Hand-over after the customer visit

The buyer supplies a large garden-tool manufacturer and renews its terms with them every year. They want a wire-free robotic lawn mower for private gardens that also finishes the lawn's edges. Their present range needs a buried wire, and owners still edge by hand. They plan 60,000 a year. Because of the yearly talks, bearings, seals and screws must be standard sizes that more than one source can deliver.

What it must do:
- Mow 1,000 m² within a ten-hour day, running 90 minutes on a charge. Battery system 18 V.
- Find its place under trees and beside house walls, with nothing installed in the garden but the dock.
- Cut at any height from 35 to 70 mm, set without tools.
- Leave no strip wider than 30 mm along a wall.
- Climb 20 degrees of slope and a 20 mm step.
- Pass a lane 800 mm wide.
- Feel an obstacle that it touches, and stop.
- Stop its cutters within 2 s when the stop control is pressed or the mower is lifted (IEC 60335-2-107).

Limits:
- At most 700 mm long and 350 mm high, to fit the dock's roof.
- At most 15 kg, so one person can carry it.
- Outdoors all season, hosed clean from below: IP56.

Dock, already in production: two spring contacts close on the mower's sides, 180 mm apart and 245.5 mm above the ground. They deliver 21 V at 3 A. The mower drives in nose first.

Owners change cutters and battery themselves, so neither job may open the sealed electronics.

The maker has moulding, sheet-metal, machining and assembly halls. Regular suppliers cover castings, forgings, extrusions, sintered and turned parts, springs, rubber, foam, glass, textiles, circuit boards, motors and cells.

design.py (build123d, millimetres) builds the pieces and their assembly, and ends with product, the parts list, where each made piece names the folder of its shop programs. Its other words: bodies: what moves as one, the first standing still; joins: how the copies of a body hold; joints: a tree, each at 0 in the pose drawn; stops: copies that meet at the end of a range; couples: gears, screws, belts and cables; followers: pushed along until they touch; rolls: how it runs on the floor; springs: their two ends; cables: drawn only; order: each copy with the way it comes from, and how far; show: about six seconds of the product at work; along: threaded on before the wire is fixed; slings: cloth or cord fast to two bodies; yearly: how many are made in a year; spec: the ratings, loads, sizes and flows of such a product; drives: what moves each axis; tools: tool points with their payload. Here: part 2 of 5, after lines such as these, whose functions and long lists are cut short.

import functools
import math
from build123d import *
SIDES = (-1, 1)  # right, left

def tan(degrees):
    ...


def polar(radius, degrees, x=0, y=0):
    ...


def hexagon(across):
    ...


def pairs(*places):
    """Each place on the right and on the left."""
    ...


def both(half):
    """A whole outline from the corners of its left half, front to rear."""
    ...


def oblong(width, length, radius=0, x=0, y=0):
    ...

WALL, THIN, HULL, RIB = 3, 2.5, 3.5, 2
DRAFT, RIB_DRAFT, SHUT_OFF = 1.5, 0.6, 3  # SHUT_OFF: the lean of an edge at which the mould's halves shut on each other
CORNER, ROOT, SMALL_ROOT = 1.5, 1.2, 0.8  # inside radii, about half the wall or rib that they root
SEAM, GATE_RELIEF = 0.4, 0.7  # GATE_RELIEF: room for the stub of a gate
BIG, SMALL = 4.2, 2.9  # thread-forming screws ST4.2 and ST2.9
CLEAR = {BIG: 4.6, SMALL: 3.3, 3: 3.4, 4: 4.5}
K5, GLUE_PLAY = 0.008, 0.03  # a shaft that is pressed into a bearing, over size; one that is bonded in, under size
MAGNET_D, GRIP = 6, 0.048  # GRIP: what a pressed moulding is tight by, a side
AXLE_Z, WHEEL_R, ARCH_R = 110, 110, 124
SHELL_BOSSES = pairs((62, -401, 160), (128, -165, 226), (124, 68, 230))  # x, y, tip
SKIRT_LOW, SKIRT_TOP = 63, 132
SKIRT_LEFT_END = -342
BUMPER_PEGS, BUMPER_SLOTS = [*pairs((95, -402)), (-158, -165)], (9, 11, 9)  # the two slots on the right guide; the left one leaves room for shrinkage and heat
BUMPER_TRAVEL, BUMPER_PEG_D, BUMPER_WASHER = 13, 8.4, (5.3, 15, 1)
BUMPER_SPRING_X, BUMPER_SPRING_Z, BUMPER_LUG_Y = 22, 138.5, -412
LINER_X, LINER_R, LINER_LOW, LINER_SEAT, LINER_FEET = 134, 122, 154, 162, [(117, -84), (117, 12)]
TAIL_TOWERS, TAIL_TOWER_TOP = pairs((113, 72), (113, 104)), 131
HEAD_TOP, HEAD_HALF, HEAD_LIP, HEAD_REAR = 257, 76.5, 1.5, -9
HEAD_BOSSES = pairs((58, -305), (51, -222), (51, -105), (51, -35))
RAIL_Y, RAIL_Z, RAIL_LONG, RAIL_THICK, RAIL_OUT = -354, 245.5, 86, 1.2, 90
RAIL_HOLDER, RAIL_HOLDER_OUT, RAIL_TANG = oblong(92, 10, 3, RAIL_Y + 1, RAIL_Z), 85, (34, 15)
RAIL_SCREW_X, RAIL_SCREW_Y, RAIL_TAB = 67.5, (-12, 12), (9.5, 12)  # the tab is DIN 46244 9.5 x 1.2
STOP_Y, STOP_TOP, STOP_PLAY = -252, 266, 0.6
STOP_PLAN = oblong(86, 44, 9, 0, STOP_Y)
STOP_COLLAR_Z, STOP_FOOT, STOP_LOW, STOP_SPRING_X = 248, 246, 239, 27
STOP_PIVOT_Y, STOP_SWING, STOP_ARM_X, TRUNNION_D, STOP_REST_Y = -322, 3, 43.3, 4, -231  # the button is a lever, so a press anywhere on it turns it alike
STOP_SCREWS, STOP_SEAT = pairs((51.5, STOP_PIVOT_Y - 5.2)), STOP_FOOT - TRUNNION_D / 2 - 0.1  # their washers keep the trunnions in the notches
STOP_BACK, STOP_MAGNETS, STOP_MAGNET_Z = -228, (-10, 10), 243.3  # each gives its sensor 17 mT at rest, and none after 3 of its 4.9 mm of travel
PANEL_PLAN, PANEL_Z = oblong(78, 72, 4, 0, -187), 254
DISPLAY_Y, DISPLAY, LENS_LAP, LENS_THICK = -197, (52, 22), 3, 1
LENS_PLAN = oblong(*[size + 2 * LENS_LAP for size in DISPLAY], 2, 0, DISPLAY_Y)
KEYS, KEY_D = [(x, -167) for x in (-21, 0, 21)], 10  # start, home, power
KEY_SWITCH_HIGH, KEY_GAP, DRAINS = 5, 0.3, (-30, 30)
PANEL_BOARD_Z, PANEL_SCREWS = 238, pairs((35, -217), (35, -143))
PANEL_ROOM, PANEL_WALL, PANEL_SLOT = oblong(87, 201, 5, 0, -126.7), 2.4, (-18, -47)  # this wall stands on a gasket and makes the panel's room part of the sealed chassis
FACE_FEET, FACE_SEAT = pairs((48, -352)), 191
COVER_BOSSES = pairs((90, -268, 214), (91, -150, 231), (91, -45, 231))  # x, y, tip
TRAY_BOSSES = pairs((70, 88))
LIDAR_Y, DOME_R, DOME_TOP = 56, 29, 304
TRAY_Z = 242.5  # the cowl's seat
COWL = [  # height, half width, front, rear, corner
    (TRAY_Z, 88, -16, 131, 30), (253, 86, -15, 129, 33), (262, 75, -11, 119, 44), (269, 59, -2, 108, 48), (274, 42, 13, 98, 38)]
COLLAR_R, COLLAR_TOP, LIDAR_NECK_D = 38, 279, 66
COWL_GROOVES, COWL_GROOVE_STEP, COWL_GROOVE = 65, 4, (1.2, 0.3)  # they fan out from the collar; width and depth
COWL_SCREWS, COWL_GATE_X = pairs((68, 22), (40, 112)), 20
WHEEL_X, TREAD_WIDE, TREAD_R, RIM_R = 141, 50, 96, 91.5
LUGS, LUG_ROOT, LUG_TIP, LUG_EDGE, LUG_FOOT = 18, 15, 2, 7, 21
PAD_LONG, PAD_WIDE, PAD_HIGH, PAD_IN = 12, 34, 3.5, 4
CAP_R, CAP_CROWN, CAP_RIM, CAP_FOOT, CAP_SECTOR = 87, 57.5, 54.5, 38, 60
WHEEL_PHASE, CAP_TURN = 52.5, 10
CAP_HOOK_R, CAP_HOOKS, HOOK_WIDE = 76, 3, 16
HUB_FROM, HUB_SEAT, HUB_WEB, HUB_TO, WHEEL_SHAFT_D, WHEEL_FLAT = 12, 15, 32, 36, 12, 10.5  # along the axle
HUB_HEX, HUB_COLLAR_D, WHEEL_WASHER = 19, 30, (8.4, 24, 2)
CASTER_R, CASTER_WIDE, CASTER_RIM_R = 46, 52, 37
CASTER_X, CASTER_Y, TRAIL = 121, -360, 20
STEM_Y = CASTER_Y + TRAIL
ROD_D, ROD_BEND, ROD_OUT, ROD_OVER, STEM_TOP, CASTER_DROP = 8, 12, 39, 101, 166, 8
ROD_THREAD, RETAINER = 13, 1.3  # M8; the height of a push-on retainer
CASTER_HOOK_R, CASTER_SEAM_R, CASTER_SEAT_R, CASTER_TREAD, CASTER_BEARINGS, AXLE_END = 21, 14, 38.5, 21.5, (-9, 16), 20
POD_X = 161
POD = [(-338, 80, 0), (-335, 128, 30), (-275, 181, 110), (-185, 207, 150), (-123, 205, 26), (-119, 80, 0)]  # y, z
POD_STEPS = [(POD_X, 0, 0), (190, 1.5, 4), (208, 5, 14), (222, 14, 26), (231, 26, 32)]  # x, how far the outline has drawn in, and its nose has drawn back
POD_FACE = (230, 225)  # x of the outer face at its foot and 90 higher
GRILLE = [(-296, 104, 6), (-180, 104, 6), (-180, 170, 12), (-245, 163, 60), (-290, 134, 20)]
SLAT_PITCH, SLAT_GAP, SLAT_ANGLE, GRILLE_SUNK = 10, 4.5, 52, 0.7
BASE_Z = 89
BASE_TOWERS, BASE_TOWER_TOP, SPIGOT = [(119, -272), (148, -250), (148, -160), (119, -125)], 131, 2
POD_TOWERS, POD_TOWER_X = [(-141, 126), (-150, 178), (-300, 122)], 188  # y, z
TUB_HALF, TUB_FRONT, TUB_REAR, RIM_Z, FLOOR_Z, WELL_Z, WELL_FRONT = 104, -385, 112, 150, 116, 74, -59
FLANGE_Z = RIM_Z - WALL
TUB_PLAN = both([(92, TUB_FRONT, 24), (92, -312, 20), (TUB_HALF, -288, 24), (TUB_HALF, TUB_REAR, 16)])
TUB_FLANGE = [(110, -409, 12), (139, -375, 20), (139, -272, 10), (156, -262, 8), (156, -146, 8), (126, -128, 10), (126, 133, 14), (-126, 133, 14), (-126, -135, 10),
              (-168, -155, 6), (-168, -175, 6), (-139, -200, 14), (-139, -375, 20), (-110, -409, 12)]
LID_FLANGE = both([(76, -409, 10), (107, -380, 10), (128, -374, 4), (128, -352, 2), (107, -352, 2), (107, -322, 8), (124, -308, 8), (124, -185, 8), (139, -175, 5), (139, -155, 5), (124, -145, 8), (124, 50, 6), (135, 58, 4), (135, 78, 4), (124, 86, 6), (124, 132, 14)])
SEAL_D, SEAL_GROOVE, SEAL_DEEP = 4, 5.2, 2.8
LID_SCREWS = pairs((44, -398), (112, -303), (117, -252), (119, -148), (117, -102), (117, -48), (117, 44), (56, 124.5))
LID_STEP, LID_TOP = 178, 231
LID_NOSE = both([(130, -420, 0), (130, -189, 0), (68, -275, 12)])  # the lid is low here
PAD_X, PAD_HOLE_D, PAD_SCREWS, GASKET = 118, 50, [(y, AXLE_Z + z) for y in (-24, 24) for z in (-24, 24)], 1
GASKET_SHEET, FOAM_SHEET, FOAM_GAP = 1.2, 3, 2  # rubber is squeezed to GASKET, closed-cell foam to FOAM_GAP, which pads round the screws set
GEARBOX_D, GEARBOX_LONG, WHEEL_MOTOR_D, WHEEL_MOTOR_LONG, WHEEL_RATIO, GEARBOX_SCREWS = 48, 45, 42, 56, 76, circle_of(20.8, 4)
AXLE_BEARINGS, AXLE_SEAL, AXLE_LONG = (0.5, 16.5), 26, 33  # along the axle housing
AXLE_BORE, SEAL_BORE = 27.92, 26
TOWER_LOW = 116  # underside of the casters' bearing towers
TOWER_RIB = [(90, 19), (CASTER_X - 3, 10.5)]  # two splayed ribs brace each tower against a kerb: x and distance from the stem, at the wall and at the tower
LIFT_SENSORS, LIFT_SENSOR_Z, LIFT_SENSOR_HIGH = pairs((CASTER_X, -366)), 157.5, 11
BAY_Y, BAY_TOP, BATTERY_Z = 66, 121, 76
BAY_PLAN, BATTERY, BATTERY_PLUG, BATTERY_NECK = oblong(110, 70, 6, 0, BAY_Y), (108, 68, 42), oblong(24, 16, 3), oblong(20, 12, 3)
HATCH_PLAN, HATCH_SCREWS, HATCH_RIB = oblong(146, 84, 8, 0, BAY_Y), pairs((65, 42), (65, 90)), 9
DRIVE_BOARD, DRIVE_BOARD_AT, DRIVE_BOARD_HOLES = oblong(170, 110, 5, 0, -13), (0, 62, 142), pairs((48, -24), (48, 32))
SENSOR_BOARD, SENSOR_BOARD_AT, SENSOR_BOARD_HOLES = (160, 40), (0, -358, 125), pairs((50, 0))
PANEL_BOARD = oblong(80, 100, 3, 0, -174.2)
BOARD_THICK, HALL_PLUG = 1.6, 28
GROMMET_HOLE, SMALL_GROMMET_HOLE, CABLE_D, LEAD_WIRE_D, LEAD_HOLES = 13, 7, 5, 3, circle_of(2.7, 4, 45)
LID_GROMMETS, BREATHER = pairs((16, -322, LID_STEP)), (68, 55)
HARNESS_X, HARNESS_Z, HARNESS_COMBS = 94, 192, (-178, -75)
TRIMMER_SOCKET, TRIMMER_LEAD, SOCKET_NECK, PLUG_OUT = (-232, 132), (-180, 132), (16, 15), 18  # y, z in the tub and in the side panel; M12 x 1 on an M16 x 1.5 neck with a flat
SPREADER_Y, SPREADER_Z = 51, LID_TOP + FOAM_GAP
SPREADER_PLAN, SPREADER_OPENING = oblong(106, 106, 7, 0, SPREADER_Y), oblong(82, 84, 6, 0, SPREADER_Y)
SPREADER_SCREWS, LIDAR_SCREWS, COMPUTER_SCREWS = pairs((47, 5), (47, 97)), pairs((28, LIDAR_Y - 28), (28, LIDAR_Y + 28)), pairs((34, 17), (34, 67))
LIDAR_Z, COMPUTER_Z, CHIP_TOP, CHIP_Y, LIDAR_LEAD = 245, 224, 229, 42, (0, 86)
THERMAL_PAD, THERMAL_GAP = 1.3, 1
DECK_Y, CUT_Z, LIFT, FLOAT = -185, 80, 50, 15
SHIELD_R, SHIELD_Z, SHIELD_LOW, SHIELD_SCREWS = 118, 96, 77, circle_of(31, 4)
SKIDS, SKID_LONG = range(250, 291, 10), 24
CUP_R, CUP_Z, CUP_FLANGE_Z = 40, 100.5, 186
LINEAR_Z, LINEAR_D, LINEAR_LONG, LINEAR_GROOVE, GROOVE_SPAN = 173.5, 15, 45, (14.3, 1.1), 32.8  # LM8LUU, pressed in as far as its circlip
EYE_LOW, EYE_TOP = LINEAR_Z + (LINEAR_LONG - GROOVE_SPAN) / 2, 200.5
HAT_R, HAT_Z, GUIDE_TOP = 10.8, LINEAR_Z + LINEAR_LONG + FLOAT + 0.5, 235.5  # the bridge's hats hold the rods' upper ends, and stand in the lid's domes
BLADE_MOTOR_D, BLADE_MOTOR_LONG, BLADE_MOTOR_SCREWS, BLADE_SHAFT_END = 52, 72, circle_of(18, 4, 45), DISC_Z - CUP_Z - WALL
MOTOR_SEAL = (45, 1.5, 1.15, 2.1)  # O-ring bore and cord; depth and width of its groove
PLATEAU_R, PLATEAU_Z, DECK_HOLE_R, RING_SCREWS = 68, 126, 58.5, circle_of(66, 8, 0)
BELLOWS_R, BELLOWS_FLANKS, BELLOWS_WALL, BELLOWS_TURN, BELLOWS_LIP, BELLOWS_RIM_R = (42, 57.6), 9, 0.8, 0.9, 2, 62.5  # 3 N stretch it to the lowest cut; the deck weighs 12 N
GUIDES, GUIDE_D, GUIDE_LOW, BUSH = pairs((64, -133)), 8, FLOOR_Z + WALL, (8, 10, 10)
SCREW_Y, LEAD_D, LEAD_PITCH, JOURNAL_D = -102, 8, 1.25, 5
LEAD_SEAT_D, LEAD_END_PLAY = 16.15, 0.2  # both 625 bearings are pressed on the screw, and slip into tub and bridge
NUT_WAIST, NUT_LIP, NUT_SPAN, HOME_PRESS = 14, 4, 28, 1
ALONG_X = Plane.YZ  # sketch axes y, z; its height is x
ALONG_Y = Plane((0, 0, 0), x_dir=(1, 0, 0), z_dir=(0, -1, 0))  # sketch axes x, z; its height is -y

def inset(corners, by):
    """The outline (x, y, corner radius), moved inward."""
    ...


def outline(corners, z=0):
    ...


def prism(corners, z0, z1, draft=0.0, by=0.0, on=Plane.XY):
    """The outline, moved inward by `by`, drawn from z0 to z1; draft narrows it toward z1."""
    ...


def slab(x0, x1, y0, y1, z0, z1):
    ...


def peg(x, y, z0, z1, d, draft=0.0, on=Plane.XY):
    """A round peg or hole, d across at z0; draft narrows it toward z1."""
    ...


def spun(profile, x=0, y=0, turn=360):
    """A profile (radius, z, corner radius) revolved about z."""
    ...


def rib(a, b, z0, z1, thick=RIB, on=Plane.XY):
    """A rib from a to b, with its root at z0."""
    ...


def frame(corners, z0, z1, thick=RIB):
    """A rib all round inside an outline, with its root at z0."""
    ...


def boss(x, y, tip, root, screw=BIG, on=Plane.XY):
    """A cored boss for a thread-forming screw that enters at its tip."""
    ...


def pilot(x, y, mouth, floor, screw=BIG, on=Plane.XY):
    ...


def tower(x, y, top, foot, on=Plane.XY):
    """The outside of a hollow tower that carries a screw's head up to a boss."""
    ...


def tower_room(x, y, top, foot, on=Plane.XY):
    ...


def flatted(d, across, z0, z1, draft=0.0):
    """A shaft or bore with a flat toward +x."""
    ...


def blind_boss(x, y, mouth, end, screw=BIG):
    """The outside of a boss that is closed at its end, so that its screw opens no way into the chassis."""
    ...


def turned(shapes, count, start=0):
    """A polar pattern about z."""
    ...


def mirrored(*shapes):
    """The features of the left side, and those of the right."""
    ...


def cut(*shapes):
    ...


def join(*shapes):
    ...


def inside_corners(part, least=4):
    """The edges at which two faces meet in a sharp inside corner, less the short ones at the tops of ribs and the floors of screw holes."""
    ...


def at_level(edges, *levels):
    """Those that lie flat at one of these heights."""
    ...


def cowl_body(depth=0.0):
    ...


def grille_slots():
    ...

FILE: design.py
def cowl_grooves():
    wide, deep = COWL_GROOVE
    angles = [90 + (k - COWL_GROOVES // 2) * COWL_GROOVE_STEP for k in range(COWL_GROOVES)]
    rays = [rib(polar(COLLAR_R + 6, angle, 0, LIDAR_Y), polar(120, angle, 0, LIDAR_Y), COLLAR_TOP, COWL[1][0], wide) for angle in angles]
    return Compound(rays).cut(cowl_body(deep)).solids()


def make_cowl():
    with BuildPart() as cowl:
        add(cowl_body())
        cut(*cowl_grooves())
        cut(cowl_body(THIN).cut(*[boss(x, y, TRAY_Z, 272, SMALL) for x, y in COWL_SCREWS]))
        cut(peg(0, LIDAR_Y, 270, 290, LIDAR_NECK_D + 1), *grille_slots())
    return cowl.part


def make_stop_button():
    under, arm = STOP_TOP - THIN, [(STOP_ARM_X, STOP_PIVOT_Y - 4), (STOP_ARM_X, STOP_Y + 12)]
    with BuildPart() as button:
        add(prism(STOP_PLAN, STOP_COLLAR_Z, STOP_TOP, DRAFT))
        fillet(button.edges().group_by(Axis.Z)[-1], 3)
        join(prism(STOP_PLAN, STOP_FOOT, STOP_COLLAR_Z, by=-2))
        cut(prism(STOP_PLAN, STOP_FOOT, under, DRAFT, by=2.2))
        fillet(at_level(inside_corners(button.part), under), ROOT)
        fillet(at_level(inside_corners(button.part), STOP_COLLAR_Z), STOP_PLAY - 0.1)
        join(*mirrored(*[rib(*arm, STOP_FOOT, z, 2.6) for z in (STOP_COLLAR_Z, STOP_LOW)], peg(STOP_PIVOT_Y, STOP_FOOT, STOP_ARM_X, STOP_SCREWS[1][0] + 2.5, TRUNNION_D, on=ALONG_X)))
        for x in (-STOP_SPRING_X, STOP_SPRING_X):  # spring pilots
            join(peg(x, STOP_Y, under, STOP_COLLAR_Z, 6.4, DRAFT).cut(peg(x, STOP_Y, under, STOP_COLLAR_Z, 2.4, -RIB_DRAFT)))
        join(rib((-22, STOP_BACK - 2.1), (22, STOP_BACK - 2.1), STOP_FOOT, STOP_LOW, 4.2))  # it carries the magnets and is the lower stop
        cut(*magnet_pockets(STOP_BACK))
    return button.part


def magnet_pockets(mouth):
    return [peg(x, STOP_MAGNET_Z, 3 - STOP_BACK, -mouth, MAGNET_D + 0.1, on=ALONG_Y) for x in STOP_MAGNETS]


def make_contact_rail():
    """Flat, with its tang along -x. Two screws hold the tang; the charging lead's receptacle grips its tab."""
    with BuildPart() as rail:
        with BuildSketch():
            add(Face(outline(rail_outline())))
        extrude(amount=RAIL_THICK)
        cut(*[peg(RAIL_SCREW_X - HEAD_HALF, y, 0, RAIL_THICK, CLEAR[SMALL]) for y in RAIL_SCREW_Y])
    return rail.part


def rail_outline():
    (tang, deep), (tab, long) = RAIL_TANG, RAIL_TAB
    half = [(RAIL_OUT - HEAD_HALF, RAIL_LONG / 2, 4), (0, RAIL_LONG / 2, 1), (0, tang / 2, 0), (-deep, tang / 2, 2), (-deep, tab / 2, 0), (-deep - long, tab / 2, 1.5)]
    return half + [(x, -y, radius) for x, y, radius in reversed(half)]


# ---------------------------------------------------------------- wheels: z runs outward along the axle


LUG_CORE_R, LAND_WIDE, LAND_END = 101, 5, 46


def land_wedge():
    """A land widens toward the inner edge, so that the mould's halves shut on leaning sides."""
    narrow, wide = LAND_WIDE / 2, LAND_WIDE / 2 + LAND_END * tan(SHUT_OFF)
    return prism([(-wide, 0), (wide, 0), (narrow, LAND_END), (-narrow, LAND_END)], RIM_R - 10, WHEEL_R + 10, on=ALONG_X)


def lug_cores():
    """A fin of the wheel stands in each lug and keys the tread; the outer ones end a low land."""
    root, tip = RIM_R - 1.5, LUG_CORE_R
    land = prism([(root, 0), (RIM_R + 0.1, 0), (RIM_R + 0.6, LAND_END), (root, LAND_END)], -8, 8, on=ALONG_Y) & land_wedge()
    outer = prism([(root, 33), (tip - 0.2, 38), (tip, LAND_END), (root, LAND_END)], -2, 2, on=ALONG_Y) & rib((80, 0), (110, 0), LAND_END, 30, 3)
    inner = prism([(root, 0), (tip, 0), (tip - 0.2, 12), (root, 17)], -2, 2, on=ALONG_Y) & rib((80, 0), (110, 0), 0, 20, 3)
    return turned([land.fuse(outer)], LUGS) + turned([inner], LUGS, 180 / LUGS)


def make_wheel():
    web, cup_r, outside, first_spoke = 2, 21, CORNER + WALL, CAP_TURN + 15
    with BuildPart() as wheel:
        add(Rot(0, 0, first_spoke) * spun([(RIM_R, 0), (RIM_R - 0.5, TREAD_WIDE - 1), (RIM_R - WALL - 0.2, TREAD_WIDE - 1), (RIM_R - WALL - 0.8, web + WALL), (cup_r + WALL + 0.5, web + WALL), (cup_r + WALL, HUB_SEAT + WALL, outside), (13.8, HUB_SEAT + WALL),
                  (13.4, HUB_TO), (0, HUB_TO), (0, HUB_SEAT), (cup_r, HUB_SEAT, CORNER), (cup_r + 0.5, web, outside), (RIM_R - 3.5, web, CORNER), (RIM_R - 3, 0)]))
        for spoke in turned([prism([(12.5, HUB_SEAT + 1), (cup_r + 1.5, HUB_SEAT + 1), (cup_r + 2.5, web + 1.5), (RIM_R - 2, web + 1), (RIM_R - 2, CAP_FOOT), (RIM_R - 9, CAP_FOOT), (12.5, HUB_TO - 2)], -3, 3, on=ALONG_Y) & rib((0, 0), (100, 0), web, 45, 2.8)], 12, first_spoke):
            join(spoke)
        join(Rot(0, 0, first_spoke) * spun([(53.6, web + 1), (56.4, web + 1), (56.1, 30), (53.9, 30)]))
        fillet(inside_corners(wheel.part, 3), CORNER)
        join(*lug_cores())
        cut(prism(hexagon(HUB_HEX + 0.2), HUB_TO, HUB_SEAT, -0.52))
        cut(*turned([slab(CAP_HOOK_R - 4, CAP_HOOK_R + 0.1, -HOOK_WIDE / 2 - 1, HOOK_WIDE / 2 + 1, 0, web + WALL)], CAP_HOOKS, CAP_TURN))
    return wheel.part


def wheel_hub_bore(low, high):
    return flatted(WHEEL_SHAFT_D + 0.1, WHEEL_FLAT + 0.1, low, high)


def make_wheel_hub():
    """The nut clamps its web on the shaft's shoulder; its hexagon drives the wheel."""
    with BuildPart() as hub:
        join(peg(0, 0, HUB_FROM, HUB_SEAT, HUB_COLLAR_D), prism(hexagon(HUB_HEX), HUB_SEAT, HUB_TO))
        cut(wheel_hub_bore(HUB_FROM, HUB_WEB), peg(0, 0, HUB_WEB, HUB_TO, 8.2))
    return hub.part


def lug(edge, way):
    """A pointed lug that stands at one edge of the tread and slopes toward its middle."""
    def ring(r, wide, start, long):
        return Wire.make_polygon([(r, -wide / 2, edge + way * start), (r, wide / 2, edge + way * start), (r, wide / 2 * 0.9, edge + way * long), (r, -wide / 2 * 0.9, edge + way * long)])

    return Solid.make_loft([ring(TREAD_R - 1, LUG_ROOT, 0, LUG_FOOT), ring(WHEEL_R, LUG_TIP, 0, LUG_EDGE)], ruled=True)


def pad(edge, way):
    """A low block that faces a lug; it runs across the tread into that lug."""
    return [prism(oblong(PAD_LONG, PAD_WIDE, 2.5, 0, edge + way * (PAD_IN + PAD_WIDE / 2)), TREAD_R - 1, TREAD_R + PAD_HIGH, 14, on=ALONG_X)]


def make_tyre():
    with BuildPart() as tyre:
        add(spun([(RIM_R, 0), (TREAD_R, 0), (TREAD_R, TREAD_WIDE), (RIM_R - 2.5, TREAD_WIDE), (RIM_R - 2.5, TREAD_WIDE - 1), (RIM_R - 0.5, TREAD_WIDE - 1)]))
        join(*turned([lug(TREAD_WIDE, -1), *pad(0, 1)], LUGS), *turned([lug(0, 1), *pad(TREAD_WIDE, -1)], LUGS, 180 / LUGS))
        cut(*lug_cores())
    return tyre.part


def cap_face(r, sunk=0.0):
    """Height of the cap's dome, and of the floor of its sunk sectors."""
    return CAP_CROWN - 6.5 * (r / 80) ** 2 - sunk * r / 80


def cap_sectors(depth=0.0):
    """Three sunk, finely ribbed sectors; with depth, their backs."""
    if depth:
        bowl = peg(0, 0, 40, 62, 158.6 + 2 * depth, -2).cut(Pos(0, 0, CAP_CROWN - 1.5 - depth - 320) * Rot(90, 0, 0) * Solid.make_sphere(320))
    else:
        ribs = [(r + step, cap_face(r + step, 5) + rise) for r in range(17, 80, 3) for step, rise in ((0, 0), (1.5, 0.35))]
        bowl = spun([*ribs, (79.5, cap_face(80, 5)), (80, 62), (17, 62)])
    wedge = prism([(14, 0), polar(110, CAP_SECTOR / 2 + 1), polar(110, -CAP_SECTOR / 2 - 1)], 38, 60, -3, by=-depth)
    return turned([Rot(0, 0, 180) * bowl & wedge], 3, 60)


def cap_dome(depth=0.0):
    crown = [(0, cap_face(0) - depth), (12, cap_face(0) - depth, 100), (46, cap_face(42) - depth, 250), (80.5 + depth / 2, cap_face(80.5) - depth)]
    bead = [(CAP_R - depth - 0.4, cap_face(80.5) - depth)] if depth else [(81.5, CAP_RIM, 1), (CAP_R - 0.5, CAP_RIM, 2.5)]
    return spun([*crown, *bead, (CAP_R - depth, CAP_FOOT - depth), (0, CAP_FOOT - depth)])


def make_wheel_cap():
    hook = [(CAP_HOOK_R - 2.6, 51), (CAP_HOOK_R - 1.9, -1), (CAP_HOOK_R - 0.4, -1), (CAP_HOOK_R + 0.8, 1.4), (CAP_HOOK_R + 0.8, 1.9), (CAP_HOOK_R, 1.9), (CAP_HOOK_R, CAP_FOOT), (CAP_HOOK_R + 0.9, CAP_FOOT), (CAP_HOOK_R + 1.1, 50.5)]
    with BuildPart() as cap:
        add(cap_dome())
        cut(*cap_sectors())
        cut(cap_dome(2.2).cut(*cap_sectors(2.2)))
        join(*turned([prism(hook, -9, 9, on=ALONG_Y) & rib((60, 0), (90, 0), 52, -2, HOOK_WIDE)], CAP_HOOKS))
    return cap.part


def make_caster_tyre():
    edge_r = CASTER_SEAT_R + 2.3
    with BuildPart() as tyre:
        with BuildSketch(Plane.XZ):
            with BuildLine():
                crown = Spline((edge_r, -CASTER_TREAD), (44.7, -12), (CASTER_R, 0), (44.7, 12), (edge_r, CASTER_TREAD))
                Polyline(crown @ 1, (CASTER_SEAT_R + 0.25, CASTER_TREAD), (CASTER_SEAT_R - 0.25, -CASTER_TREAD), crown @ 0)
            make_face()
        revolve(axis=Axis.Z)
    return tyre.part


# ---------------------------------------------------------------- trimmer pod


@functools.cache
def pod_body(depth=0.0):
    steps = [(1, -1), (1, 0), (0.9, 0.45), (0.6, 0.8), (0.35, 0.9)]  # how the wall's thickness splits into outline and depth
    sections = []
    for (x, drawn, back), (across, along) in zip(POD_STEPS, steps):
        corners = [(y, z if radius else 70 - depth, radius and max(radius, 9)) for y, z, radius in inset([(y + back * part, *rest) for (y, *rest), part in zip(POD, (1, 1, 0.6, 0, 0, 0))], drawn + depth * across)]
        sections.append(ALONG_X.location * outline(corners, x - depth * abs(along)))
    foot, top = POD_FACE
    return Solid.make_loft(sections).cut(prism([(foot - depth + (foot - top) / 3, BASE_Z - 30), (260, BASE_Z - 30), (260, BASE_Z + 135), (foot - depth - (foot - top) * 1.5, BASE_Z + 135)], 100, 350, on=ALONG_Y))


def pod_slots():
    slots, way, window = [], Vector(*polar(1, 180 - SLAT_ANGLE)), prism(GRILLE, 195, 245, on=ALONG_X)
    for k in range(-6, 7):
        middle = Vector(-232, 138) + Vector(way.Y, -way.X) * k * SLAT_PITCH
        slots.append(ALONG_X.location * Pos(middle.X, middle.Y) * Rot(0, 0, -SLAT_ANGLE) * slab(-90, 90, -SLAT_GAP / 2, SLAT_GAP / 2, 190, 250))
    return (window & Compound(slots)).solids()


def pod_underside():
    return prism([(POD_X, BASE_TOP), (POD_X + 99, BASE_TOP + 99 * tan(RIB_DRAFT)), (POD_X + 99, 50), (POD_X, 50)], 100, 370, on=ALONG_Y)


def pod_notch():
    """Room for the bumper's left end."""
    return prism(oblong(60, 84, 0, -330, 92), POD_X, 176, DRAFT, on=ALONG_X).fuse(prism(oblong(28, 80, 0, SKIRT_LEFT_END + BUMPER_TRAVEL - 13, 92), 197, POD_X, -SHUT_OFF, on=ALONG_X))


def pod_lip():
    """It thickens the rear wall's lower edge, so that the mould's halves shut on a leaning line."""
    return prism(oblong(20, 40, 0, POD[-1][0] + 6, BASE_TOP - 17), POD_X - 1, POD_X + 49, -SHUT_OFF, by=tan(SHUT_OFF), on=ALONG_X)

def make_pod():
    with BuildPart() as pod:
        add(pod_body())
        cut(pod_body(THIN).cut(pod_lip(), *[boss(y, z, POD_TOWER_X, POD_FACE[0], on=ALONG_X) for y, z in POD_TOWERS]))
        fillet(inside_corners(pod.part, 10).filter_by_position(Axis.X, POD_TOWER_X, POD_FACE[0]), ROOT)
        cut(prism(GRILLE, 195, 245, by=-2.5, on=ALONG_X).cut(pod_body(GRILLE_SUNK)))
        cut(pod_underside(), pod_notch(), *pod_slots())
    return pod.part


# ---------------------------------------------------------------- casters: z runs along the axle, toward the rod


def make_caster_hub():
    face, (inner, outer) = CASTER_WIDE / 2, CASTER_BEARINGS
    with BuildPart() as hub:
        add(spun([(CASTER_SEAM_R + 0.4, face), (CASTER_RIM_R, face, 4), (CASTER_SEAT_R + 2.3, CASTER_TREAD), (CASTER_SEAT_R + 0.25, CASTER_TREAD), (CASTER_SEAT_R - 0.25, -CASTER_TREAD),
                  (CASTER_SEAT_R - 2.6, -CASTER_TREAD), (CASTER_SEAT_R - 3.1, face - WALL, 2), (17, face - WALL), (16.6, face - 6), (13.9, face - 6), (13.4, inner), (11 - GRIP, inner), (11 - GRIP, inner + 7), (9.9, inner + 7),
                  (10.1, outer), (11 - GRIP, outer), (11 - GRIP, face - WALL), (CASTER_SEAM_R + 0.3, face - WALL)]))
        cut(*turned([slab(CASTER_HOOK_R - 3, CASTER_HOOK_R + 0.1, -3.2, 3.2, face - WALL, face), slab(CASTER_HOOK_R, CASTER_HOOK_R + 1.2, -3.2, 3.2, face - 1.8, face)], 4))
    return hub.part


def make_caster_cover():
    face, r = CASTER_WIDE / 2, CASTER_HOOK_R
    hook = [(r - 2.3, 1 - face), (r - 1.6, face - 0.1), (r - 0.3, face - 0.1), (r + 0.6, face - 1.4), (r + 0.6, face - 1.75), (r, face - 1.75), (r, 3 - CASTER_TREAD), (r + 0.7, 3 - CASTER_TREAD), (r + 0.8, 1 - face)]
    with BuildPart() as cover:
        add(spun([(0, -face), (CASTER_RIM_R, -face, 4), (CASTER_SEAT_R + 2.3, -CASTER_TREAD), (CASTER_SEAT_R - 2.7, -CASTER_TREAD), (CASTER_SEAT_R - 2.9, -CASTER_TREAD + 3), (CASTER_SEAT_R - 4.5, -CASTER_TREAD + 3), (CASTER_SEAT_R - 4.8, THIN - face), (0, THIN - face)]))
        join(*turned([prism(hook, -4, 4, on=ALONG_Y) & rib((10, 0), (30, 0), -face, face, 6.6)], 4))
        relief = [(CASTER_SEAT_R - 2.7, -CASTER_TREAD), (CASTER_SEAT_R, -CASTER_TREAD), (CASTER_SEAT_R - 0.1, -CASTER_TREAD - GATE_RELIEF), (CASTER_SEAT_R - 2.65, -CASTER_TREAD - GATE_RELIEF)]
        cut(*turned([spun(relief, turn=8)], 4, 41))  # one of them lies over the hub's gate, however the cover is snapped on
    return cover.part


def rod_path(side):
    """The corners of a caster's rod, from the axle's end to the top of the stem, about the foot of the swivel axis."""
    return [Vector(-side * AXLE_END, -TRAIL, CASTER_R), Vector(side * ROD_OUT, -TRAIL, CASTER_R), Vector(side * ROD_OUT, 0, ROD_OVER), Vector(0, 0, ROD_OVER), Vector(0, 0, STEM_TOP)]


def make_left_caster_rod():
    corners = rod_path(1)
    with BuildPart() as rod:
        with BuildLine():
            FilletPolyline(*corners, radius=ROD_BEND)
        with BuildSketch(Plane(corners[0], z_dir=(1, 0, 0))):
            Circle(ROD_D / 2)
        sweep()
    return rod.part


def make_right_caster_rod():
    with BuildPart() as rod:
        add(make_left_caster_rod())
        mirror(about=Plane.YZ, mode=Mode.REPLACE)
    return rod.part


DUST_RING = [(ROD_D / 2 + 0.05, 0), (6, 0), (6.2, 0.5), (CASTER_SEAM_R, 0.5), (CASTER_SEAM_R, WALL), (ROD_D / 2 + 0.05, WALL)]


def make_dust_ring():
    """A steel collar that is TIG welded to the rod, on its back only, as a shoulder; it bears on the sleeve, or on the first bearing's inner ring."""
    with BuildPart() as ring:
        add(spun(DUST_RING))
    return ring.part


SLEEVE_BORE, SLEEVE_SEAT_D, SLEEVE_SEAT, SLEEVE_D, SLEEVE_LONG = 8.1, 10 + K5, 6, 12, RIM_Z - TOWER_LOW


def sleeve_profile():
    half = [(SLEEVE_SEAT_D / 2 - 0.3, 0), (SLEEVE_SEAT_D / 2, 0.3), (SLEEVE_SEAT_D / 2, SLEEVE_SEAT), (SLEEVE_D / 2, SLEEVE_SEAT)]
    return half + [(r, SLEEVE_LONG - z) for r, z in reversed(half)]


def make_stem_sleeve():
    """It turns in two 6900 bearings, and lets the rod drop when the nose is lifted."""
    with BuildPart() as sleeve:
        add(spun([(SLEEVE_BORE / 2, 0), *sleeve_profile(), (SLEEVE_BORE / 2, SLEEVE_LONG)]))
    return sleeve.part


def make_stem_cap():
    """It carries the magnet that tells of the caster's drop, which the retainer under it ends."""
    foot = RIM_Z + CASTER_DROP + RETAINER - STEM_TOP
    with BuildPart() as cap:
        add(spun([(ROD_D / 2 - GRIP, foot), (6.8, foot), (6.5, 0), (5.2, 1.5), (5, 4.5), (MAGNET_D / 2 - GRIP, 4.5), (MAGNET_D / 2 - GRIP, 1.5), (0, 1.5), (0, 0), (ROD_D / 2 - GRIP, 0)]))
    return cap.part


# ---------------------------------------------------------------- chassis


@functools.cache
def tub_body(depth=0.0):
    with BuildPart() as body:
        add(prism(TUB_PLAN, RIM_Z + depth, WELL_Z + depth, DRAFT, by=depth * (1 - tan(DRAFT))))
        cut(prism(oblong(300, 400, 0, 0, WELL_FRONT - 200), WELL_Z, FLOOR_Z + depth, DRAFT, by=-depth), prism(BAY_PLAN, WELL_Z, BAY_TOP + depth, 1, by=-depth))
        cut(peg(0, DECK_Y, FLOOR_Z - 1, PLATEAU_Z - HULL + depth, 2 * (PLATEAU_R + depth), DRAFT))
    return body.part


def seal_groove():
    return prism(TUB_PLAN, RIM_Z - SEAL_DEEP, RIM_Z, -DRAFT, by=-SEAL_GROOVE).cut(prism(TUB_PLAN, RIM_Z - SEAL_DEEP, RIM_Z, DRAFT))


def axle_pad():
    """The ring that carries the left axle housing."""
    return peg(0, AXLE_Z, PAD_X, TUB_HALF - 3, PAD_HOLE_D + 2 * WALL + 1, -DRAFT, ALONG_X)


def axle_bosses():
    """Four bosses, each tied to that ring."""
    ties = [rib((0, AXLE_Z), place, TUB_HALF - 3, PAD_X, THIN, ALONG_X) for place in PAD_SCREWS]
    return ties + [peg(y, z, PAD_X, TUB_HALF - 3, 2 * BIG, -RIB_DRAFT, ALONG_X) for y, z in PAD_SCREWS]


def tub_ribs():
    floor, well, high = FLOOR_Z + 1, WELL_Z + 1, 18
    across = [rib((-half, y), (half, y), floor, floor + high, 2.4) for y, half in ((-321, 90), (-298, 96), (-262, 102), (-72, 102))]
    along = [rib((x, -336), (x, -262), floor, floor + 9, 2.4) for x in (-30, 30)] + [rib((x, -211), (x, WELL_FRONT), floor, floor + 10, 2.4) for x in (-84, 84)]
    webs = mirrored(*[rib((84, y), (102.5, y), floor, RIM_Z - 4, 2.4) for y in (-205, -165, -120)])
    well_ribs = [rib((x, WELL_FRONT), (x, 30), well, well + 9, 2.4) for x in (-80, -40, 0, 40, 80)] + [rib((-101, -32), (101, -32), well, well + 36, 2.4)]
    return across + along + webs + well_ribs


def caster_ribs():
    return [rib(*[(x, STEM_Y + side * beside) for x, beside in TOWER_RIB], FLANGE_Z, TOWER_LOW, WALL) for side in SIDES]


def trimmer_gussets():
    """They tie the trimmer's four bosses to each other and to the wall."""
    ribs, low = [], BASE_TOWER_TOP + SPIGOT + 0.5
    for (x, y), outer in (BASE_TOWERS[:2], BASE_TOWERS[:1:-1]):
        ribs += [rib((x, y), outer, FLANGE_Z, low, 2.6), rib((TUB_HALF - 2.5, y), (x, y), FLANGE_Z, low, 2.6), rib((TUB_HALF - 2.5, y), (x - 9, y), FLANGE_Z, FLOOR_Z + 2, 2.6)]
    return ribs


def socket_hole(x0, x1):
    return ALONG_X.location * Pos(*TRIMMER_SOCKET) * flatted(*[size + 0.3 for size in SOCKET_NECK], x0, x1)


def make_tub():
    board_x, board_y, board_z = DRIVE_BOARD_AT
    inside = [*tub_ribs(), *[blind_boss(x, y, WELL_Z, WELL_Z + 16) for x, y in HATCH_SCREWS],
              *[boss(x + board_x, y + board_y, board_z, BAY_TOP + 1, SMALL) for x, y in DRIVE_BOARD_HOLES],
              *[blind_boss(x, y + SENSOR_BOARD_AT[1], FLOOR_Z + 1, SENSOR_BOARD_AT[2], SMALL) for x, y in SENSOR_BOARD_HOLES],
              *[peg(x, y, LINEAR_Z - LIFT - 0.5, FLOOR_Z + 1, 13.5, -DRAFT) for x, y in GUIDES]]
    with BuildPart() as tub:
        add(tub_body())
        join(prism(TUB_FLANGE, RIM_Z, FLANGE_Z, DRAFT), prism(TUB_PLAN, FLANGE_Z, FLANGE_Z - THIN, DRAFT, by=-SEAL_GROOVE - RIB), *mirrored(axle_pad()))
        join(*mirrored(peg(CASTER_X, STEM_Y, TOWER_LOW, FLANGE_Z, 26.6, -RIB_DRAFT), *caster_ribs()))
        join(*[boss(x, y, TAIL_TOWER_TOP, FLANGE_Z) for x, y in TAIL_TOWERS], *[blind_boss(x, y, FLANGE_Z, BASE_TOWER_TOP) for x, y in BASE_TOWERS], *trimmer_gussets())
        for x, y in BUMPER_PEGS:
            join(peg(x, y, SKIRT_TOP - WALL - 0.2, FLANGE_Z, BUMPER_PEG_D - 0.06, -RIB_DRAFT), rib((x - 8, y), (x + 8, y), FLANGE_Z, SKIRT_TOP + 0.2))
        join(*[blind_boss(x, y + DECK_Y, PLATEAU_Z - 1, FLOOR_Z - 1.5, SMALL) for x, y in RING_SCREWS], *[blind_boss(x, y + SENSOR_BOARD_AT[1], FLOOR_Z + 1, FLOOR_Z - 2.5, SMALL) for x, y in SENSOR_BOARD_HOLES])
        cut(tub_body(HULL).cut(*inside))
        fillet(inside_corners(tub.part), 1)  # as large as the gap behind the battery bay allows
        cut(seal_groove(), *[pilot(x, y, SKIRT_TOP - WALL - 0.2, FLANGE_Z) for x, y in BUMPER_PEGS])
        join(peg(0, SCREW_Y, CUP_FLANGE_Z - NUT_LIP - LIFT, FLOOR_Z + 1, 21, -DRAFT))
        join(*mirrored(*axle_bosses()), *[peg(x, BUMPER_SPRING_Z, -TUB_FRONT - 2, -TUB_FRONT + 4, 5.6, DRAFT, ALONG_Y) for x in (-BUMPER_SPRING_X, BUMPER_SPRING_X)])
        join(*[rib((84.5, y), (91, y), RIM_Z - 5, RIM_Z + 12, 1.8) for y in (-205, -120)])  # they keep the sensor cable at the wall
        cut(*mirrored(peg(0, AXLE_Z, PAD_X, TUB_HALF - 6, PAD_HOLE_D + 0.4, RIB_DRAFT, ALONG_X), *[pilot(y, z, PAD_X, TUB_HALF, on=ALONG_X) for y, z in PAD_SCREWS]))
        cut(*mirrored(spun([(0, TOWER_LOW), (11 - GRIP, TOWER_LOW), (11 - GRIP, TOWER_LOW + 6), (9.9, TOWER_LOW + 6), (10.15, RIM_Z - 6), (11 - GRIP, RIM_Z - 6), (11 - GRIP, RIM_Z), (0, RIM_Z)], CASTER_X, STEM_Y)))  # seats for 6900 bearings
        cut(peg(0, DECK_Y, PLATEAU_Z - HULL, PLATEAU_Z, 2 * DECK_HOLE_R), *[pilot(x, y + DECK_Y, PLATEAU_Z, FLOOR_Z + 0.5, SMALL) for x, y in RING_SCREWS])
        cut(*[peg(x, y, GUIDE_LOW, GUIDE_LOW + 6, GUIDE_D + 0.1) for x, y in GUIDES], *[peg(x, y, FLOOR_Z, GUIDE_LOW, CLEAR[4]) for x, y in GUIDES])
        cut(spun([(0, GUIDE_LOW - 0.8), (6, GUIDE_LOW - 0.8), (6, GUIDE_LOW), (LEAD_SEAT_D / 2, GUIDE_LOW), (LEAD_SEAT_D / 2, GUIDE_LOW + 5), (8.4, GUIDE_LOW + 6), (8.6, 135), (0, 135)], 0, SCREW_Y))  # seat for a 625 bearing
        cut(*[peg(x, y, FLANGE_Z, RIM_Z, CLEAR[BIG]) for x, y in LID_SCREWS], *[pilot(x, y, WELL_Z, WELL_Z + 13.5) for x, y in HATCH_SCREWS])
        cut(*[pilot(x, y, BASE_TOWER_TOP, FLANGE_Z) for x, y in BASE_TOWERS], *[pilot(x, y + SENSOR_BOARD_AT[1], SENSOR_BOARD_AT[2], FLOOR_Z, SMALL) for x, y in SENSOR_BOARD_HOLES])
        cut(Pos(0, BAY_Y) * prism(BATTERY_NECK, BAY_TOP, BAY_TOP + HULL), socket_hole(TUB_HALF - 6, TUB_HALF + 1))
    return tub.part


@functools.cache
def lid_body(depth=0.0):
    return prism(TUB_PLAN, RIM_Z - depth, LID_TOP - depth, DRAFT, by=depth * (1 - tan(DRAFT))).cut(prism(LID_NOSE, LID_STEP - depth, LID_TOP + 1, -DRAFT, by=-depth))


def lid_towers():
    """x, y, top, foot of the towers under the shell's, the cover's and the head's bosses."""
    return [(x, y, tip, RIM_Z) for x, y, tip in SHELL_BOSSES] + [(x, y, tip, LID_STEP - HULL) for x, y, tip in COVER_BOSSES[:2]] + [(x, y, LID_TOP, LID_STEP - HULL) for x, y in HEAD_BOSSES[:2]]


def harness_comb(y):
    """It keeps the top's four leads on that side at the lid's wall."""
    return rib((HARNESS_X - 6, y), (TUB_HALF - 3, y), LID_TOP - HULL + 1, HARNESS_Z - 4, 2.8)


def comb_slot(y):
    low, high = HARNESS_Z - 4, HARNESS_Z + 12.5
    return prism([(HARNESS_X - 1.9, low), (HARNESS_X + 1.9, low), (HARNESS_X + 1.6, high, 1.5), (HARNESS_X - 1.6, high, 1.5)], -y - 3, -y + 3, on=ALONG_Y)


def dome(x, y, wall=0.0):
    """The room for a hat of the lift bridge; with wall, its outside."""
    top = GUIDE_TOP + WALL
    return spun([(0, LID_TOP - HULL), (HAT_R + 0.3 + wall, LID_TOP - HULL), (HAT_R + 0.1 + wall, top + wall * 0.6), (5 + wall / 5, top + 2.7 + wall), (0, top + 2.7 + wall)], x, y)


def make_lid():
    under = LID_TOP - HULL
    ribs = [rib((-102, y), (102, y), under + 1, under - 14, 2.4) for y in (-215, -190, -165, -18)] + [rib((x, -251.5), (x, 109), under + 1, under - 14, 2.4) for x in (-81, 81)]
    ribs += [rib((x, -384), (x, -275), LID_STEP - 2, LID_STEP - 15, 2.4) for x in (-34, 0, 34)] + [rib((-90, y), (90, y), LID_STEP - 2, LID_STEP - 15, 2.4) for y in (-368, -338)]
    ribs += mirrored(*[harness_comb(y) for y in HARNESS_COMBS])
    rest = STOP_FOOT - (STOP_FOOT - STOP_LOW) / math.cos(math.radians(STOP_SWING)) - (STOP_REST_Y + 1.2 - STOP_PIVOT_Y) * tan(STOP_SWING)
    with BuildPart() as lid:
        add(lid_body())
        join(prism(LID_FLANGE, RIM_Z, RIM_Z + WALL, DRAFT), *[blind_boss(x, y, RIM_Z + 1, RIM_Z + 17) for x, y in LID_SCREWS], *[tower(*place) for place in lid_towers()])
        join(*[boss(x, y, FACE_SEAT, LID_STEP, SMALL) for x, y in FACE_FEET], *[boss(x, y, LINER_SEAT, RIM_Z + WALL, SMALL) for x, y in pairs(*LINER_FEET)])
        join(rib((-20, STOP_REST_Y), (20, STOP_REST_Y), LID_TOP, rest, 2.4), *[dome(x, y, WALL) for x, y in GUIDES])
        cut(lid_body(HULL).cut(*ribs, *[blind_boss(x, y, LID_TOP, LID_TOP - 12.5, SMALL) for x, y in SPREADER_SCREWS]))
        fillet(inside_corners(lid.part), ROOT)
        join(frame(inset(PANEL_ROOM, PANEL_WALL + 1.6), LID_TOP, LID_TOP + 3, 1.6))
        for x in (-STOP_SPRING_X, STOP_SPRING_X):
            join(peg(x, STOP_Y, LID_TOP, LID_TOP + 10, 6.4, DRAFT).cut(peg(x, STOP_Y, LID_TOP, STOP_TOP, 2.4, -RIB_DRAFT)))
        for x, y in LIFT_SENSORS:
            join(blind_boss(x, y, RIM_Z + WALL, LIFT_SENSOR_Z, SMALL), rib((x, y), (x, y + 12), RIM_Z + WALL, LIFT_SENSOR_Z))
            cut(pilot(x, y, LIFT_SENSOR_Z, RIM_Z, SMALL))
        cut(*mirrored(*[comb_slot(y) for y in HARNESS_COMBS]))
        cut(*[room for place in lid_towers() for room in tower_room(*place)], *[pilot(x, y, RIM_Z, RIM_Z + 14.5) for x, y in LID_SCREWS])
        cut(*[peg(x, y, under, LID_TOP, CLEAR[BIG]) for x, y, *_ in COVER_BOSSES[2:] + TRAY_BOSSES + HEAD_BOSSES[2:]], *[pilot(x, y, LID_TOP, LID_TOP - 10.5, SMALL) for x, y in SPREADER_SCREWS])
        cut(prism(SPREADER_OPENING, under, LID_TOP), peg(*BREATHER, under, LID_TOP, 12), *[peg(x, y, z - HULL, z, GROMMET_HOLE) for x, y, z in LID_GROMMETS])
        cut(prism(oblong(26, 12, 4, *PANEL_SLOT), under, LID_TOP), *[dome(x, y) for x, y in GUIDES])  # the panel's plug passes this slot
    return lid.part


def make_lid_seal():
    with BuildPart() as seal:
        path = outline(inset(TUB_PLAN, -SEAL_GROOVE / 2), RIM_Z - SEAL_DEEP + SEAL_D / 2)
        with BuildSketch(Plane(path @ 0, z_dir=path % 0)):
            Circle(SEAL_D / 2)
        sweep(path=path)
    return seal.part


def gasket(outer, inner, holes, d, thick):
    with BuildPart() as sheet:
        with BuildSketch():
            add(Face(outline(outer)))
            add(Face(outline(inner)), mode=Mode.SUBTRACT)
            for hole in holes:
                with Locations(hole):
                    Circle(d / 2, mode=Mode.SUBTRACT)
        extrude(amount=thick)
    return sheet.part


AXLE_PLAN, AXLE_HOLES = oblong(60, 60, 6), [(y, z - AXLE_Z) for y, z in PAD_SCREWS]
GASKETS = {"axle": (AXLE_PLAN, oblong(PAD_HOLE_D, PAD_HOLE_D, 24), AXLE_HOLES, CLEAR[BIG], GASKET_SHEET),
           "hatch": (HATCH_PLAN, BAY_PLAN, HATCH_SCREWS, 2 * BIG + 0.6, FOAM_SHEET), "spreader": (SPREADER_PLAN, SPREADER_OPENING, SPREADER_SCREWS, 2 * SMALL + 0.6, FOAM_SHEET),
           "panel": (inset(PANEL_ROOM, -1.4), inset(PANEL_ROOM, PANEL_WALL + 1.4), [], 0, FOAM_SHEET)}


def make_axle_gasket():
    return gasket(*GASKETS["axle"])


def make_hatch_gasket():
    return gasket(*GASKETS["hatch"])


def make_spreader_gasket():
    return gasket(*GASKETS["spreader"])


def make_panel_gasket():
    return gasket(*GASKETS["panel"])


def make_battery_hatch():
    top, (wide, long, _) = WELL_Z - FOAM_GAP, BATTERY
    with BuildPart() as hatch:
        add(prism(HATCH_PLAN, top, top - WALL, DRAFT))
        join(*[rib((x, BAY_Y - long / 2), (x, BAY_Y + long / 2), top, BATTERY_Z) for x in (-45, -15, 15, 45)], *[rib((-wide / 2, y), (wide / 2, y), top, BATTERY_Z) for y in (BAY_Y - 22, BAY_Y + 22)])
        root, low = top - WALL, top - WALL - HATCH_RIB  # these ribs keep its long edges on the gasket
        join(frame(inset(HATCH_PLAN, WALL * tan(DRAFT)), root, low), *[rib((-wide / 2 - 18, y), (wide / 2 + 18, y), root, low) for y in (BAY_Y - 13, BAY_Y + 13)])
        join(*[rib((x, BAY_Y - long / 2 - 7), (x, BAY_Y + long / 2 + 7), root, low) for x in (-57, -20, 20, 57)])
        fillet(inside_corners(hatch.part, 3), RIB / 2)
        join(*[peg(x, y, WELL_Z, top, 2 * BIG - 0.4, -DRAFT) for x, y in HATCH_SCREWS])
        cut(*[peg(x, y, top - WALL, WELL_Z, CLEAR[BIG]) for x, y in HATCH_SCREWS])
    return hatch.part


def axle_bore():
    step = AXLE_BEARINGS[1] + 8
    return [(AXLE_BORE / 2 + 0.4, 0), (AXLE_BORE / 2, 0.4), (AXLE_BORE / 2, step), (SEAL_BORE / 2, step), (SEAL_BORE / 2, AXLE_LONG)]


def make_axle_housing(bored=True):
    """z runs outward from the gearbox's face: two 6001 bearings and a 12 x 26 x 7 lip seal, whose seats are bored in one setting."""
    step, stock = AXLE_BEARINGS[1] + 8, 0.4
    with BuildPart() as housing:
        add(prism(AXLE_PLAN, 0, WALL, DRAFT))
        join(peg(0, 0, 0, AXLE_LONG, 34.6, RIB_DRAFT))
        fillet(inside_corners(housing.part), CORNER)
        join(*turned([prism([(15, 1), (28, 1), (28, WALL + 1), (15, 19)], -3, 3, on=ALONG_Y) & rib((0, 0), (40, 0), 0, 30, 2.4)], 4, 22.5))
        fillet(inside_corners(housing.part), SMALL_ROOT)
        cut(*[peg(x, y, WALL, WALL + 2, 6, -DRAFT) for x, y in GEARBOX_SCREWS])  # flat seats for the screws' heads
        if bored:
            cut(spun([(0, 0), *axle_bore(), (0, AXLE_LONG)]))
        else:
            cut(peg(0, 0, 0, step - stock, AXLE_BORE - stock, RIB_DRAFT), peg(0, 0, step - stock, AXLE_LONG, SEAL_BORE - stock, RIB_DRAFT))
        cut(*[peg(x, y, 0, WALL, CLEAR[BIG]) for x, y in AXLE_HOLES], *[peg(x, y, 0, WALL, CLEAR[3]) for x, y in GEARBOX_SCREWS])
    return housing.part


SPREADER_TAPS = [(x, y, LIDAR_Z, -1, 6.5) for x, y in LIDAR_SCREWS] + [(x, y, COMPUTER_Z + BOARD_THICK, 1, 5.5) for x, y in COMPUTER_SCREWS]


def make_heat_spreader(drilled=True):
    """It closes the lid, cools the computer under it and carries the LiDAR; the cowl's slots air its fins."""
    top = SPREADER_Z + WALL
    with BuildPart() as spreader:
        add(prism(SPREADER_PLAN, SPREADER_Z, top, 3))
        join(*[prism(oblong(2.6, 70, 1.2, x, SPREADER_Y - 6), top, LIDAR_Z - 2, 2) for x in (-42, -20, -12, -4, 4, 12, 20, 42)])
        join(*[peg(x, y, LIDAR_Z, top, 6.2, -2) for x, y in LIDAR_SCREWS], *[peg(x, y, COMPUTER_Z + BOARD_THICK, SPREADER_Z, 6.2, -2) for x, y in COMPUTER_SCREWS])
        join(prism(oblong(26, 26, 3, 0, CHIP_Y), CHIP_TOP + THERMAL_GAP, SPREADER_Z, -3))
        join(*[peg(x, y, LID_TOP, SPREADER_Z, 2 * SMALL, -2) for x, y in SPREADER_SCREWS])
        cut(*[peg(x, y, LID_TOP, top, CLEAR[SMALL]) for x, y in SPREADER_SCREWS], peg(*LIDAR_LEAD, SPREADER_Z, top, SMALL_GROMMET_HOLE))
        for x, y, z, way, deep in SPREADER_TAPS if drilled else ():  # tapped M3
            cut(peg(x, y, z, z + way * deep, 3), peg(x, y, z, z + way * (deep + 2), 2.5))
    return spreader.part


def board(plan, holes, d=CLEAR[SMALL]):
    with BuildPart() as laminate:
        with BuildSketch():
            add(Face(outline(plan)))
            with Locations(*holes):
                Circle(d / 2, mode=Mode.SUBTRACT)
        extrude(amount=BOARD_THICK)
    return laminate.part


def make_drive_board():
    return board(DRIVE_BOARD, DRIVE_BOARD_HOLES)


def make_sensor_board():
    return board(oblong(*SENSOR_BOARD, 8), SENSOR_BOARD_HOLES)


def make_panel_board():
    return board(PANEL_BOARD, PANEL_SCREWS)


def make_keypad_film():
    with BuildPart() as film:
        with BuildSketch():
            add(Face(outline(inset(PANEL_PLAN, 0.5))))
            with Locations((0, DISPLAY_Y)):
                RectangleRounded(*DISPLAY, 1, mode=Mode.SUBTRACT)
            with Locations(*KEYS):
                Circle(KEY_D / 2 + 0.5, mode=Mode.SUBTRACT)
        extrude(amount=0.5)
    return film.part


def make_display_lens():
    """Bonded in the panel's floor, under the edge of the film."""
    with BuildPart() as lens:
        with BuildSketch():
            add(Face(outline(LENS_PLAN)))
        extrude(amount=LENS_THICK)
    return lens.part


def make_key_mat():
    """Its frame stands on the board and presses a bead against the housing, all round the keys."""
    under, board_top = PANEL_Z - THIN, PANEL_BOARD_Z + BOARD_THICK
    plan = oblong(64, 22, 4, *KEYS[1])
    with BuildPart() as mat:
        add(prism(plan, under - 1, under))
        join(frame(plan, under - 1, board_top, 2.4), frame(inset(plan, 0.6), under, under + 0.4, 1.2))
        for x, y in KEYS:
            join(spun([(0, under), (KEY_D / 2, under), (KEY_D / 2 - 0.1, PANEL_Z + 1.6, 1), (0, PANEL_Z + 1.6)], x, y), peg(x, y, under, board_top + KEY_SWITCH_HIGH + KEY_GAP, 4, DRAFT))
    return mat.part


def make_rain_pin():
    with BuildPart() as pin:
        add(spun([(0, 1.4), (2.8, 1.4, 0.5), (2.8, 0), (1.52, 0), (1.52, -8, 0.4), (0, -8)]))
    return pin.part


# ---------------------------------------------------------------- cutting deck, about the spindle


EYE_BORE = LINEAR_D - 0.1


def bush_seat(x, y, low, top, d, reamed):
    """A bore that is cored with draft, then reamed H7."""
    return peg(x, y, low, top, d) if reamed else peg(x, y, top, low, d - 0.6, RIB_DRAFT)


def make_motor_cup(reamed=True):
    top, fork = CUP_FLANGE_Z + WALL, SCREW_Y - DECK_Y
    eyes, slot, prong = [(x, y - DECK_Y) for x, y in GUIDES], NUT_WAIST / 2 + 0.3, NUT_SPAN / 2 + THIN / 2 + ROOT + 0.3
    (eye_x, eye_y), rim, (bore, cord, groove_deep, groove_wide) = eyes[1], CUP_R + 1, MOTOR_SEAL
    with BuildPart() as cup:
        add(peg(0, 0, CUP_Z, top, 2 * CUP_R, -RIB_DRAFT))
        join(prism(both([(rim + 4, -rim - 4, rim), (rim + 4, 8, 30), (eye_x + 15, eye_y - 7, 9), (eye_x + 9.5, eye_y + 12, 9), (18, fork + 8, 4)]), CUP_FLANGE_Z, top, DRAFT))
        join(peg(0, 0, top, EYE_TOP - 3, 2 * rim, RIB_DRAFT) & prism(oblong(3 * rim, rim, 0, 0, rim / 2 + 5), top, EYE_TOP, DRAFT))
        for x, y in eyes:
            join(peg(x, y, CUP_FLANGE_Z, EYE_LOW, LINEAR_D + 6, RIB_DRAFT), peg(x, y, CUP_FLANGE_Z, EYE_TOP, LINEAR_D + 6, RIB_DRAFT))
            join(*[rib((math.copysign(near, x), back), (x, y), top, EYE_TOP - 3, WALL) for near, back in ((38.5, 8), (11, 37.5))])
        join(*mirrored(rib(eyes[1], (prong, fork + 1), top, top + 3.5, THIN), rib((prong, 38.2), (prong, fork + 5), top, top + 3.5, THIN)))
        cut(peg(0, 0, CUP_Z + WALL, EYE_TOP, 2 * (CUP_R - WALL), -RIB_DRAFT).cut(*[blind_boss(x, y, CUP_Z, CUP_Z + 13, SMALL) for x, y in SHIELD_SCREWS]))
        fillet(inside_corners(cup.part, 3.2), ROOT)
        cut(*[bush_seat(x, y, EYE_LOW, EYE_TOP, EYE_BORE, reamed) for x, y in eyes])
        cut(slab(-slot, slot, fork - slot, fork + 12, CUP_FLANGE_Z, top), peg(0, 0, CUP_Z, CUP_Z + WALL, 22.2))
        cut(spun(oblong(groove_wide, groove_deep, 0, (bore + cord) / 2, CUP_Z + WALL - groove_deep / 2)))
        cut(*[peg(x, y, CUP_Z, CUP_Z + WALL, CLEAR[4]) for x, y in BLADE_MOTOR_SCREWS], *[pilot(x, y, CUP_Z, CUP_Z + 11, SMALL) for x, y in SHIELD_SCREWS])
    return cup.part

def make_blade_shield():
    """Its bead squeezes the bellows' lower lip against the cup; its skids lift the deck over a stone."""
    roof, step = SHIELD_Z + THIN, CUP_Z - THIN
    with BuildPart() as shield:
        add(spun([(25, step), (25, CUP_Z), (35, CUP_Z), (35.6, roof), (37, roof), (37.3, roof + 0.4), (39.2, roof + 0.4), (39.5, roof), (SHIELD_R - 3, roof, 9), (SHIELD_R, SHIELD_LOW), (SHIELD_R - THIN, SHIELD_LOW), (SHIELD_R - 3 - THIN, SHIELD_Z, 6.5), (34.6, SHIELD_Z), (34.2, step)]))
        skid = [(SHIELD_R - 1, SHIELD_LOW), (SHIELD_R, SHIELD_LOW), (SHIELD_R + SKID_LONG, SHIELD_Z), (SHIELD_R + SKID_LONG - 0.2, roof), (SHIELD_R - 12, roof), (SHIELD_R - 12, roof - 1), (SHIELD_R - 4.2, roof - 4.3)]
        join(*[Rot(0, 0, angle) * (prism(skid, -3, 3, on=ALONG_Y) & rib((SHIELD_R - 20, 0), (SHIELD_R + 30, 0), SHIELD_LOW, roof + 1, WALL)) for angle in SKIDS])
        join(*turned([rib((38, 0), (SHIELD_R - 8, 0), SHIELD_Z + 1, SHIELD_Z - 2.5)], 12, 15))
        cut(*[peg(x, y, step, CUP_Z, CLEAR[SMALL]) for x, y in SHIELD_SCREWS])
    return shield.part


def bellows_folds():
    """The corners of the middle line of the bellows' wall, from the cup's foot to the tub."""
    low, high = SHIELD_Z + THIN + BELLOWS_LIP, PLATEAU_Z
    pitch, corners = (high - low) / BELLOWS_FLANKS, []
    for k in range(BELLOWS_FLANKS):
        corners += [(BELLOWS_R[k % 2], low + k * pitch + BELLOWS_TURN, BELLOWS_WALL), (BELLOWS_R[1 - k % 2], low + (k + 1) * pitch - BELLOWS_TURN, BELLOWS_WALL)]
    return [(BELLOWS_R[0], low - BELLOWS_LIP / 2, 0), *corners, (BELLOWS_R[1], high + BELLOWS_LIP / 2, 0)]


def make_bellows():
    folds, low, half, (inner, outer) = bellows_folds(), SHIELD_Z + THIN, BELLOWS_WALL / 2, BELLOWS_R
    inside, outside = (inset([*folds, (0, folds[-1][1]), (0, folds[0][1])], by)[:-2] for by in (half, -half))
    with BuildPart() as bellows:
        add(spun(outside + inside[::-1]))
        join(spun([(36, low), (inner + half, low), (inner + half, low + BELLOWS_LIP), (36, low + BELLOWS_LIP)]))
        join(spun([(outer - half, PLATEAU_Z), (BELLOWS_RIM_R, PLATEAU_Z), (BELLOWS_RIM_R, PLATEAU_Z + BELLOWS_LIP), (outer - half, PLATEAU_Z + BELLOWS_LIP)]))
    return bellows.part


RING_TOP = PLATEAU_Z + 4


def make_bellows_ring():
    squeezed, rim = PLATEAU_Z + BELLOWS_LIP - 0.4, BELLOWS_RIM_R
    with BuildPart() as ring:
        add(spun([(rim - 7, squeezed), (rim + 0.4, squeezed), (rim + 0.6, PLATEAU_Z), (rim + 8, PLATEAU_Z), (rim + 7.8, RING_TOP), (rim - 7, RING_TOP)]))
        cut(*[peg(x, y, PLATEAU_Z, RING_TOP, CLEAR[SMALL], -RIB_DRAFT) for x, y in RING_SCREWS])
    return ring.part


GUIDE_LONG, GUIDE_THREAD, GUIDE_DRILLED = GUIDE_TOP - GUIDE_LOW, 11, 14


def make_guide_rod():
    with BuildPart() as rod:
        Cylinder(GUIDE_D / 2, GUIDE_LONG, align=(Align.CENTER, Align.CENTER, Align.MIN))
        chamfer(rod.edges().filter_by(GeomType.CIRCLE), 0.5)
        for end, way in ((0, 1), (GUIDE_LONG, -1)):  # tapped M4
            cut(peg(0, 0, end, end + way * GUIDE_THREAD, 4), peg(0, 0, end, end + way * GUIDE_DRILLED, 3.3))
    return rod.part


def make_lift_nut(bore=LEAD_D, draft=0.0):
    """The lower lip lifts the deck's fork; the upper one ends its float. About the lead screw."""
    low, top = CUP_FLANGE_Z, CUP_FLANGE_Z + WALL + FLOAT
    with BuildPart() as nut:
        add(prism(oblong(NUT_WAIST, NUT_WAIST, 4.5), low, top))
        join(*[prism(oblong(NUT_SPAN, NUT_WAIST, 4.5), z, z + NUT_LIP) for z in (low - NUT_LIP, top)])
        cut(peg(0, 0, top + NUT_LIP, low - NUT_LIP, bore, draft))  # tapped M8
    return nut.part


NUT_TOP = CUP_FLANGE_Z + WALL + FLOAT + NUT_LIP
